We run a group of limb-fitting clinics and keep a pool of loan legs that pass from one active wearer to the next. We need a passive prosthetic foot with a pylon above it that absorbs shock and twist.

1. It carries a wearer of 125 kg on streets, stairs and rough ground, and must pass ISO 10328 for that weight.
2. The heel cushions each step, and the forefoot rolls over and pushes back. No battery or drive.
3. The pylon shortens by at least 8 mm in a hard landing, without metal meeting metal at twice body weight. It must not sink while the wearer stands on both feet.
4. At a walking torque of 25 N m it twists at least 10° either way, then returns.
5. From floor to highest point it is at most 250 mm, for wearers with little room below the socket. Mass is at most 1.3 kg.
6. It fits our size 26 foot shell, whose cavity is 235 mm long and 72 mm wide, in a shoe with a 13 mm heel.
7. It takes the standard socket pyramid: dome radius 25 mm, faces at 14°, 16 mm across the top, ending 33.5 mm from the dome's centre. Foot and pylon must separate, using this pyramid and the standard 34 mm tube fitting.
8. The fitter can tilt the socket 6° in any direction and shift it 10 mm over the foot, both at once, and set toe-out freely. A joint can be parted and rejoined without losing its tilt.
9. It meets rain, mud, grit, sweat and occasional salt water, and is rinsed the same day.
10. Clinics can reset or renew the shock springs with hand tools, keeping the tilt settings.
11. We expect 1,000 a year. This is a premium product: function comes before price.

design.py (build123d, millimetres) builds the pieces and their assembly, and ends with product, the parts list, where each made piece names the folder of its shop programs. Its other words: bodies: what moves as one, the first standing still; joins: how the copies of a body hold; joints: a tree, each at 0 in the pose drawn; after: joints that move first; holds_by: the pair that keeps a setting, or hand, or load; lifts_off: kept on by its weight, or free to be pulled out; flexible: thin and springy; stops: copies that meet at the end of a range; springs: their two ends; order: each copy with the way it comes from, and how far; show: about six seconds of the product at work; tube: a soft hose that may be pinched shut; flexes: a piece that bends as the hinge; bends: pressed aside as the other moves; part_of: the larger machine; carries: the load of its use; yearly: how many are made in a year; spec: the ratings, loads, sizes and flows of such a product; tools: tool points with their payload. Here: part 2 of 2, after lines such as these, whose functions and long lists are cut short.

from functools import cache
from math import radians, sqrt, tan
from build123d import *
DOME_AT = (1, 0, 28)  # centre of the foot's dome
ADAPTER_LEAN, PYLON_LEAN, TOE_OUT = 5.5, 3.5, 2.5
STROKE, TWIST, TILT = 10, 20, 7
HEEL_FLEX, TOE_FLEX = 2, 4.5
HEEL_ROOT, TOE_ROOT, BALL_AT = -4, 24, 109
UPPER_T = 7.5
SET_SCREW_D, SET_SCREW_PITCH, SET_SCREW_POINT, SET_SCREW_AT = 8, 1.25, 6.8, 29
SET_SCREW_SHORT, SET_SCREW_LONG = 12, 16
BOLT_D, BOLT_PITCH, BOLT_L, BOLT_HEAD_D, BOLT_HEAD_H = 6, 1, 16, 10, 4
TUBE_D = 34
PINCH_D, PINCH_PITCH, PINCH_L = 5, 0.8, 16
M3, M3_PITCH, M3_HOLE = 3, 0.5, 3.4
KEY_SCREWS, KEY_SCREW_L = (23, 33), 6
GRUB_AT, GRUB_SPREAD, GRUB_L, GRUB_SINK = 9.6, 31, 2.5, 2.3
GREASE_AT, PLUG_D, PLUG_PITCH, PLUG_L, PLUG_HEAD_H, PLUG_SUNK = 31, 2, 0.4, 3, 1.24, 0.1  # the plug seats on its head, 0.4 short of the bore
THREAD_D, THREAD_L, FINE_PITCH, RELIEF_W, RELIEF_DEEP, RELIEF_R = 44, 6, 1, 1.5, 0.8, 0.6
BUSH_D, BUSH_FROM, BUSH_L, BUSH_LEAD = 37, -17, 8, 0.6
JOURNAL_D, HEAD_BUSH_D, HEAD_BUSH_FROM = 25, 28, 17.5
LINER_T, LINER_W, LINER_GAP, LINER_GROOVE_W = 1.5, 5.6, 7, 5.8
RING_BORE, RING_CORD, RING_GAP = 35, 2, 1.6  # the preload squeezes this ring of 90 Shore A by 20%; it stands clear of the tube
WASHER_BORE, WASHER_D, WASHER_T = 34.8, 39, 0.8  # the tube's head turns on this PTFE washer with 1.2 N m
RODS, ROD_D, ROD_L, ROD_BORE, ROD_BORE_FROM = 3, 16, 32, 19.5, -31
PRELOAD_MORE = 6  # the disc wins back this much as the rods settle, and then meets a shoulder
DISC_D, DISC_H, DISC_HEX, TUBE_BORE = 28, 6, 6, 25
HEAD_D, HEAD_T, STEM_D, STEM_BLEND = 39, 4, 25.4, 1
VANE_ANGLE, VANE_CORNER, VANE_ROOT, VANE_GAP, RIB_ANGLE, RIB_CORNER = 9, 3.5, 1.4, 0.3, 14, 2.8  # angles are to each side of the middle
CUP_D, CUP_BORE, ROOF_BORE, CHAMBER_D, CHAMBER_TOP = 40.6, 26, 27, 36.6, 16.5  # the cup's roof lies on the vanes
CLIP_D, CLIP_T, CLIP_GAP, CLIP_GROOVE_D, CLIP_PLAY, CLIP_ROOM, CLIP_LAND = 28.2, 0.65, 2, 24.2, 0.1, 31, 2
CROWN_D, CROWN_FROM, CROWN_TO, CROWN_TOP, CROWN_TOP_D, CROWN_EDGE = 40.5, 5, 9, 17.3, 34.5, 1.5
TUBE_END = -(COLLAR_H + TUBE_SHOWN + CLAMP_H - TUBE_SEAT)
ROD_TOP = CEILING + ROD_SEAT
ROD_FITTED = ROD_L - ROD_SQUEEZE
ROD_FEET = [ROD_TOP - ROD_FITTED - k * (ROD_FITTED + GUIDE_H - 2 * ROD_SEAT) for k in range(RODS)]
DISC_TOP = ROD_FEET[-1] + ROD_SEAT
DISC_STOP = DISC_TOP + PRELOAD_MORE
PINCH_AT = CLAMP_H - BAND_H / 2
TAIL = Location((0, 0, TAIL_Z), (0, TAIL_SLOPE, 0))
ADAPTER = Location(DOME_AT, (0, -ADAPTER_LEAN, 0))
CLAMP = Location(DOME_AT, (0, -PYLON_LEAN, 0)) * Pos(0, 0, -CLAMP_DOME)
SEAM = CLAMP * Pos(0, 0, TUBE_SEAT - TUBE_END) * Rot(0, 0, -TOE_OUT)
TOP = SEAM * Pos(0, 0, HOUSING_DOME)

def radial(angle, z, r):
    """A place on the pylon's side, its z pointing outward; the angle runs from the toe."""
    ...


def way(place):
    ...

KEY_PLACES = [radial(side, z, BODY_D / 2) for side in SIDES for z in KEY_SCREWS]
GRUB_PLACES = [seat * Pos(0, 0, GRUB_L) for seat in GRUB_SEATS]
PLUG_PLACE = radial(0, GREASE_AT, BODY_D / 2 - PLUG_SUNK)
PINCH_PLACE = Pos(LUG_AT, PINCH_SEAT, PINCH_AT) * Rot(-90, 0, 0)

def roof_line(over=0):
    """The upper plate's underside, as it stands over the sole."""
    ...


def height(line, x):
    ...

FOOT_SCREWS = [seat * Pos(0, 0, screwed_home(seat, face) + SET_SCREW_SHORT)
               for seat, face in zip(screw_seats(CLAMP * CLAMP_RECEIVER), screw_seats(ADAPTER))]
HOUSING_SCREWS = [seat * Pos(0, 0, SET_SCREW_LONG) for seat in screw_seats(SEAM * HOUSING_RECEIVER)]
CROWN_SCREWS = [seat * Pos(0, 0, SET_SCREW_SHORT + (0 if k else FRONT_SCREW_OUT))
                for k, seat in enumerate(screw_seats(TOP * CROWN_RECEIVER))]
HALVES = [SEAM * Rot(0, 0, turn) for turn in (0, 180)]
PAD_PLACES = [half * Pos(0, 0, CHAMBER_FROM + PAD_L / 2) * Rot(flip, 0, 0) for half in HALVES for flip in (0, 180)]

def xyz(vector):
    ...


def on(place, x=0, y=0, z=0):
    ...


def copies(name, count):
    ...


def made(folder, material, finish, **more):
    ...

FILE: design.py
def bought(name, material, finish, grams):
    return {"bought": name, "material": material, "finish": finish, "grams": grams}


def thread(male, d, pitch, start, end):
    return {"male": male, "d": d, "pitch": pitch, "from": [0, 0, start], "to": [0, 0, end]}


def put(name, direction, travel):
    return {"put": [name], "from": xyz(direction), "travel": travel}


def screwed_in(name, places, travel):
    return [put(copy, way(place), travel) for copy, place in zip(copies(name, len(places)), places)]


def screw_joint(body, seat, place, pitch, turns):
    return {"name": body, "type": "screw", "on": seat, "moves": body, "at": on(place), "axis": xyz(way(place)), "pitch": pitch,
            "range": [0, 360 * turns], "comes_out": True}


# The two leaves are laid up and cured by a laminator, to the shapes above: carbon and epoxy prepreg, four fifths of it lengthwise, between
# skins of 45 degree twill; plies are dropped for the taper; a glass ply on each face of the tail parts carbon from steel; autoclaved at
# 6 bar and 130 C, routed and drilled. They are accepted at 85 GPa, 1100 MPa in bending and 80 MPa between plies. Toe-off at 1.2 body
# weights bends the forefoot with 340 MPa and shears the tail with 20; the ultimate 4480 N on the ball, with 1000 and 57. It presses
# the plate on the fulcrum with 75 and 130 MPa. Heel strike bends the heel with 340 MPa.
CARBON = "carbon fibre reinforced epoxy (CFRP)"
# The three adapters are hardened, tempered twice at 300 C (never between 425 and 600 C), polished and passivated; they yield at 1250 MPa.
# The set screws stretch a receiver's rim with 200 MPa, and 990 at the mouths of their holes
ADAPTER_STEEL, ADAPTER_HRC, ADAPTER_TEMPER = "stainless steel 420", 45, 300
# The housing's bar is overaged: it yields at 435 MPa, and bears 300 across its grain for good in salt water. The set screws stretch
# its rim with 110 MPa, and 380 at the mouths of their holes.
HOUSING_ALLOY = "aluminium 7075-T6"
TITANIUM = "titanium grade 2"
URETHANE = "TPU"
CAST_URETHANE = "rubber"  # wedge and torsion pads are cast, cross-linked polyurethane
CELLULAR = "foam"
ALUMINIUM, ACETAL, BRONZE, NITRILE = "aluminium 7075-T6", "acetal (POM)", "phosphor bronze", "rubber NBR"
LINED = "mild steel strip with sintered bronze and PTFE lining"
POLISHED, HARD_ANODISED = "polished stainless steel", "#1e1f22 anodised aluminium"
WEARER_KG, GAIT_TORQUE = 125, 25

UP, TAIL_UP = way(CLAMP), way(TAIL)
FOOT_ADJUSTERS = [f"foot screw {side}" for side in ("front", "left", "rear", "right")]
HOUSING_ADJUSTERS = [f"housing screw {side}" for side in ("front", "right", "rear", "left")]
CROWN_ADJUSTERS = [f"socket screw {side}" for side in ("front", "right", "rear", "left")]
BACKED_OUT = 4 * 360  # frees a pyramid for its whole tilt
PRELOAD_TURN = 360 * PRELOAD_MORE / FINE_PITCH
PRESET = ADAPTER_LEAN - PYLON_LEAN
PAD_R = (STEM_D + CHAMBER_D) / 4
PAD_ENDS = [(place * radial(VANE_ANGLE, 0, PAD_R), place * radial(90 - RIB_ANGLE, 0, PAD_R)) for place in PAD_PLACES]
LINERS = copies("Guide liner", 2)
PADS = copies("Torsion pad", 4)
GUIDES = copies("Guide disc", RODS - 1)
STACK = ["Spring rod-1", *[name for pair in zip(GUIDES, copies("Spring rod", RODS)[1:]) for name in pair]]
ANKLE = ["Foot adapter-1", "Nose wedge-1", "Nut plate-1", *copies("Adapter bolt", 3)]

product = {
    "name": "Carbon prosthetic foot with shock and torsion pylon",
    "yearly": 1000,
    "part_of": "leg prosthesis",
    "pieces": {
        "Sole plate": bought("carbon prepreg sole leaf, size 26, for 125 kg, cured to drawing", CARBON, "#262624 plastic", 79),
        "Upper plate": bought("carbon prepreg upper leaf, size 26, for 125 kg, cured to drawing", CARBON, "#343532 plastic", 73),
        "Core": made("core", CAST_URETHANE, "#161618 rubber"),
        "Heel pad": made("heel_pad", URETHANE, "#222223 rubber"),
        "Nose wedge": made("nose_wedge", CAST_URETHANE, "#161618 rubber"),
        "Foot adapter": made("foot_adapter", ADAPTER_STEEL, POLISHED),
        "Nut plate": made("nut_plate", "stainless steel 304", "stainless steel"),
        "Tube clamp": made("tube_clamp", ADAPTER_STEEL, POLISHED),
        "Pylon tube": made("pylon_tube", ALUMINIUM, HARD_ANODISED,
                           threads=[thread(False, DISC_D, FINE_PITCH, TUBE_END, DISC_STOP - RELIEF_W)]),
        "Torsion cup": made("torsion_cup", ALUMINIUM, "nickel"),  # electroless nickel, which does not weaken it in fatigue as anodising does
        "Collar": made("collar", TITANIUM, "polished titanium", threads=[thread(True, THREAD_D, FINE_PITCH, RELIEF_W, THREAD_L)]),
        "Housing": made("housing", HOUSING_ALLOY, "#064a8c anodised aluminium", threads=[thread(False, THREAD_D, FINE_PITCH, 0, THREAD_L)]),
        "Torque key": made("torque_key", BRONZE, "bronze"),
        "Torsion pad": made("torsion_pad", CAST_URETHANE, "#d8c070 rubber"),
        "Bumper": made("bumper", CELLULAR, "#d9cfa8 rubber"),
        "Wiper": made("wiper", NITRILE, "black rubber"),
        "Preload disc": made("preload_disc", ALUMINIUM, "anodised aluminium", threads=[thread(True, DISC_D, FINE_PITCH, 0, DISC_H)]),
        "Guide disc": made("guide_disc", ACETAL, "white plastic"),
        "Top adapter": made("top_adapter", ADAPTER_STEEL, POLISHED),
        "Spring rod": bought(f"die spring rod of cast polyurethane {ROD_D} x {ROD_L} free length, 97 Shore A, 315 N/mm",
                             "polyurethane rubber", "#d9a520 rubber", 7.4),
        "Guide bush": bought(f"wrapped composite bush {TUBE_D} x {BUSH_D} x {BUSH_L}", LINED, "tin-plated steel", 10),
        "Head bush": bought(f"wrapped composite bush {JOURNAL_D} x {HEAD_BUSH_D} x {BUSH_L}", LINED, "tin-plated steel", 7.5),
        "Guide liner": bought(f"piston guide strip {LINER_W} x {LINER_T}, fabric composite with PTFE, 100 MPa, cut to length",
                              "PTFE and fabric composite", "#3f8f8a plastic", 0.7),
        "Thrust washer": bought(f"ptfe washer {WASHER_BORE} x {WASHER_D} x {WASHER_T}", "ptfe", "white plastic", 0.4),
        "Retaining ring": {**bought(f"light flat-wire shaft circlip {JOURNAL_D} x {CLIP_T}, groove {CLIP_GROOVE_D}", "spring steel",
                                    "blackened spring steel", 0.8), "flexible": True},
        "Adapter bolt": {"bought": f"low-head socket screw DIN 7984 M{BOLT_D} x {BOLT_L}, class 10.9, zinc flake", "material": "steel",
                         "finish": "zinc steel", "grams": 5, "threads": [thread(True, BOLT_D, BOLT_PITCH, 0, -BOLT_L)]},
        "Set screw": {"bought": f"ISO4026 M{SET_SCREW_D}x{SET_SCREW_SHORT}", "finish": "zinc flake steel"},
        "Long set screw": {"bought": f"ISO4026 M{SET_SCREW_D}x{SET_SCREW_LONG}", "finish": "zinc flake steel"},
        "Bright set screw": {"bought": f"ISO4026 M{SET_SCREW_D}x{SET_SCREW_SHORT}", "finish": "zinc flake steel"},
        "Pinch screw": {"bought": f"ISO4762 M{PINCH_D}x{PINCH_L} 12.9", "finish": "zinc flake steel"},
        "Key screw": {"bought": f"ISO7380 M{M3}x{KEY_SCREW_L}", "finish": "stainless steel"},
        "Grub screw": {"bought": f"ISO4026 M{M3}x{GRUB_L}", "finish": "stainless steel"},
        "Grease plug": {"bought": f"ISO10642 M{PLUG_D}x{PLUG_L}", "finish": "stainless steel"},
        "Rebound ring": {"bought": f"ORING {RING_BORE}x{RING_CORD}", "material": NITRILE},
    },
    "bodies": {
        "sole": ["Sole plate-1", "Core-1", "Heel pad-1"],
        "upper": ["Upper plate-1"],
        "ankle": ANKLE,
        "clamp": ["Tube clamp-1"],
        "tube": ["Pylon tube-1", "Retaining ring-1", *STACK[1:], *PADS],
        "cup": ["Torsion cup-1", "Head bush-1", *LINERS],
        "housing": ["Housing-1", "Collar-1", "Guide bush-1", "Wiper-1", "Rebound ring-1", "Thrust washer-1", "Bumper-1", STACK[0],
                    *copies("Torque key", 2), *copies("Key screw", 4), *copies("Grub screw", 4), "Grease plug-1"],
        "preload disc": ["Preload disc-1"],
        "top adapter": ["Top adapter-1"],
        "pinch screw": ["Pinch screw-1"],
        **{body: [copy] for body, copy in zip(FOOT_ADJUSTERS, copies("Set screw", 4))},
        **{body: [copy] for body, copy in zip(HOUSING_ADJUSTERS, copies("Long set screw", 4))},
        **{body: [copy] for body, copy in zip(CROWN_ADJUSTERS, copies("Bright set screw", 4))},
    },
    # Every screw and the preload disc go in with medium-strength threadlocker.
    "joins": [
        ["Core-1", "Sole plate-1", "overmould"], ["Core-1", "Upper plate-1", "overmould"],
        ["Heel pad-1", "Sole plate-1", "glue"], ["Nose wedge-1", "Foot adapter-1", "glue"],
        ["Guide bush-1", "Collar-1", "press"], ["Head bush-1", "Torsion cup-1", "press"], ["Wiper-1", "Collar-1", "snap"],
        ["Retaining ring-1", "Pylon tube-1", "snap"], ["Bumper-1", "Housing-1", "glue"], *[[pad, "Pylon tube-1", "glue"] for pad in PADS],
    ],
    # Four set screws pull a dome into its seat and lock it, with the force that 15 N m gives blackened ones; a trial sets the torque for
    # zinc flake. The pinch screw takes 7 N m. A fitter tilts a dome by backing one screw out and driving the opposite one in, past
    # 3 degrees a longer one from the leg's set: M8 x 16, or x 20 in the housing. Here all four back out, and free it
    # With the pylon leant back on the foot, the rear screw takes a ball-end key. The preload disc is reached through the tube's end.
    "joints": [
        {"name": "heel flex", "type": "hinge", "on": "sole", "moves": "upper", "at": [BALL_AT, 0, round(height(roof_line(), BALL_AT), 1)],
         "axis": [0, -1, 0], "range": [0, HEEL_FLEX], "flexes": "Core-1"},
        {"name": "forefoot flex", "type": "hinge", "on": "upper", "moves": "ankle", "at": on(TAIL, TOE_ROOT, 0, -UPPER_T / 2),
         "axis": [0, 1, 0], "range": [0, TOE_FLEX], "flexes": "Upper plate-1"},
        {"name": "foot alignment", "type": "ball", "on": "ankle", "moves": "clamp", "at": list(DOME_AT), "axis": xyz(UP),
         "range": {"tilt": [-TILT, TILT], "lean": [PRESET - TILT, PRESET + TILT]}, "lifts_off": True,
         "after": dict.fromkeys(FOOT_ADJUSTERS, BACKED_OUT), "holds_by": ["Set screw-1", "Foot adapter-1"]},
        {"name": "toe-out", "type": "hinge", "on": "clamp", "moves": "tube", "at": on(CLAMP, z=PINCH_AT), "axis": xyz(UP),
         "after": {"pinch screw": 360}, "holds_by": ["Tube clamp-1", "Pylon tube-1"]},
        {"name": "twist", "type": "hinge", "on": "tube", "moves": "cup", "at": on(SEAM, z=HEAD_BUSH_FROM), "axis": xyz(-UP),
         "range": [-TWIST, TWIST]},
        {"name": "shock", "type": "slide", "on": "cup", "moves": "housing", "at": on(SEAM), "axis": xyz(-UP), "range": [0, STROKE]},
        {"name": "housing alignment", "type": "ball", "on": "housing", "moves": "top adapter", "at": on(TOP), "axis": xyz(UP),
         "range": {"tilt": [-TILT, TILT], "lean": [-TILT, TILT]}, "lifts_off": True,
         "after": dict.fromkeys(HOUSING_ADJUSTERS, BACKED_OUT), "holds_by": ["Long set screw-1", "Top adapter-1"]},
        {"name": "preload", "type": "screw", "on": "tube", "moves": "preload disc", "at": on(SEAM, z=DISC_TOP), "axis": xyz(UP),
         "pitch": FINE_PITCH, "range": [0, PRELOAD_TURN]},
        screw_joint("pinch screw", "clamp", CLAMP * PINCH_PLACE, PINCH_PITCH, 22),
        *[screw_joint(body, "clamp", place, SET_SCREW_PITCH, 12) for body, place in zip(FOOT_ADJUSTERS, FOOT_SCREWS)],
        *[screw_joint(body, "housing", place, SET_SCREW_PITCH, 13) for body, place in zip(HOUSING_ADJUSTERS, HOUSING_SCREWS)],
        *[screw_joint(body, "top adapter", place, SET_SCREW_PITCH, 12) for body, place in zip(CROWN_ADJUSTERS, CROWN_SCREWS)],
    ],
    "stops": [
        {"joint": "shock", "at": 0, "between": ["Pylon tube-1", "Thrust washer-1"]},
        {"joint": "shock", "at": STROKE, "between": ["Torsion cup-1", "Bumper-1"]},
        {"joint": "twist", "at": TWIST, "between": ["Pylon tube-1", "Torsion cup-1"]},
        {"joint": "twist", "at": -TWIST, "between": ["Pylon tube-1", "Torsion cup-1"]},
        {"joint": "preload", "at": PRELOAD_TURN, "between": ["Preload disc-1", "Pylon tube-1"]},
    ],
    "bends": [["Bumper-1", "Torsion cup-1"]],
    # A twist squeezes one pad of each vane against a rib.
    "springs": [
        {"copy": STACK[0], "from": ["tube", on(SEAM, z=ROD_FEET[0])], "to": ["housing", on(SEAM, z=ROD_TOP)]},
        {"copy": STACK[-1], "from": ["preload disc", on(SEAM, z=ROD_FEET[-1])], "to": ["tube", on(SEAM, z=ROD_FEET[-1] + ROD_FITTED)]},
        *[{"copy": pad, "from": ["tube", on(vane)], "to": ["cup", on(rib)]} for pad, (vane, rib) in zip(PADS, PAD_ENDS)],
    ],
    "order": [
        {"put": ["Sole plate-1"]},
        put("Core-1", (0, 0, 1), 30),  # both plates stand in the mould, and the core is cured between them
        put("Upper plate-1", (0, 0, 1), 30),
        put("Heel pad-1", (-1, 0, 0.1), 70),
        put("Nut plate-1", (-1, 0, 0.15), 60),
        put("Nose wedge-1", TAIL_UP, 20),
        put("Foot adapter-1", way(ADAPTER), 30),
        {"put": copies("Adapter bolt", 3), "from": xyz(TAIL_UP), "travel": 40},
        put("Tube clamp-1", UP, 30),
        *[{"put": [copy], "path": [xyz(way(place) * 14), xyz(way(place) * 10 + UP * 20)]}
          for copy, place in zip(copies("Set screw", 4), FOOT_SCREWS)],
        {"group": "collar", "steps": [
            {"put": ["Collar-1"]}, put("Guide bush-1", UP, 40), put("Wiper-1", -UP, 15), put("Rebound ring-1", UP, 25),
            put("Thrust washer-1", UP, 25)]},
        {"group": "cup", "steps": [{"put": ["Torsion cup-1"]}, put("Head bush-1", UP, 15)]},
        {"group": "piston", "steps": [
            {"put": ["Pylon tube-1"]}, {"put": PADS, "from": xyz(UP), "travel": 30}, put("@cup", UP, 35), put("Retaining ring-1", UP, 10),
            *[put(liner, Plane(half).x_dir, 20) for liner, half in zip(LINERS, HALVES)]]},
        {"group": "absorber", "steps": [
            {"put": ["Housing-1"]},
            {"put": copies("Torque key", 2), "from": xyz(-UP), "travel": 45},
            *screwed_in("Key screw", [SEAM * place for place in KEY_PLACES], 15),
            put("Bumper-1", -UP, 45),
            put("@piston", -UP, 35),
            put("@collar", -UP, 85),
            *screwed_in("Grub screw", [SEAM * place for place in GRUB_PLACES], 10),
            put("Grease plug-1", way(SEAM * PLUG_PLACE), 10),
            *[put(name, -UP, 110) for name in STACK],
            put("Preload disc-1", -UP, 20),
        ]},
        put("@absorber", UP, 40),
        put("Pinch screw-1", (0, 1, 0), 30),
        put("Top adapter-1", UP, 25),
        *screwed_in("Long set screw", HOUSING_SCREWS, 25),
        *screwed_in("Bright set screw", CROWN_SCREWS, 25),
    ],
    "show": [
        {"move": {"heel flex": HEEL_FLEX, "shock": STROKE}, "seconds": 0.7},
        {"move": {"heel flex": 0, "shock": 7, "twist": TWIST}, "seconds": 0.7},
        {"move": {"twist": -TWIST}, "seconds": 0.8},
        {"move": {"twist": 0, "shock": STROKE, "forefoot flex": TOE_FLEX}, "seconds": 0.7},
        {"move": {"shock": 0, "forefoot flex": 0}, "seconds": 0.5},
        {"move": {**dict.fromkeys(FOOT_ADJUSTERS + HOUSING_ADJUSTERS, BACKED_OUT), "pinch screw": 360}, "seconds": 0.5},
        {"move": {"foot alignment.lean": PRESET - TILT, "housing alignment.lean": TILT - PRESET, "toe-out": 15}, "seconds": 0.6},
        {"move": {"foot alignment.lean": 0, "housing alignment.lean": 0, "foot alignment.tilt": 5, "housing alignment.tilt": -5}, "seconds": 0.6},
        {"move": {"foot alignment.tilt": 0, "housing alignment.tilt": 0, "toe-out": 0}, "seconds": 0.5},
        {"move": dict.fromkeys([*FOOT_ADJUSTERS, *HOUSING_ADJUSTERS, "pinch screw"], 0), "seconds": 0.5},
    ],
    "carries": [{"on": ["Top adapter-1"], "newtons": round(9.81 * WEARER_KG)}],
    "tools": [{"on": "Top adapter-1", "at": on(TOP, z=CROWN_TOP), "payload_kg": WEARER_KG}],
    "spec": {"size": [235, 70, 222], "grams": 1000,
             "loads": [{"joint": "twist", "newton_metres": GAIT_TORQUE}]},
}
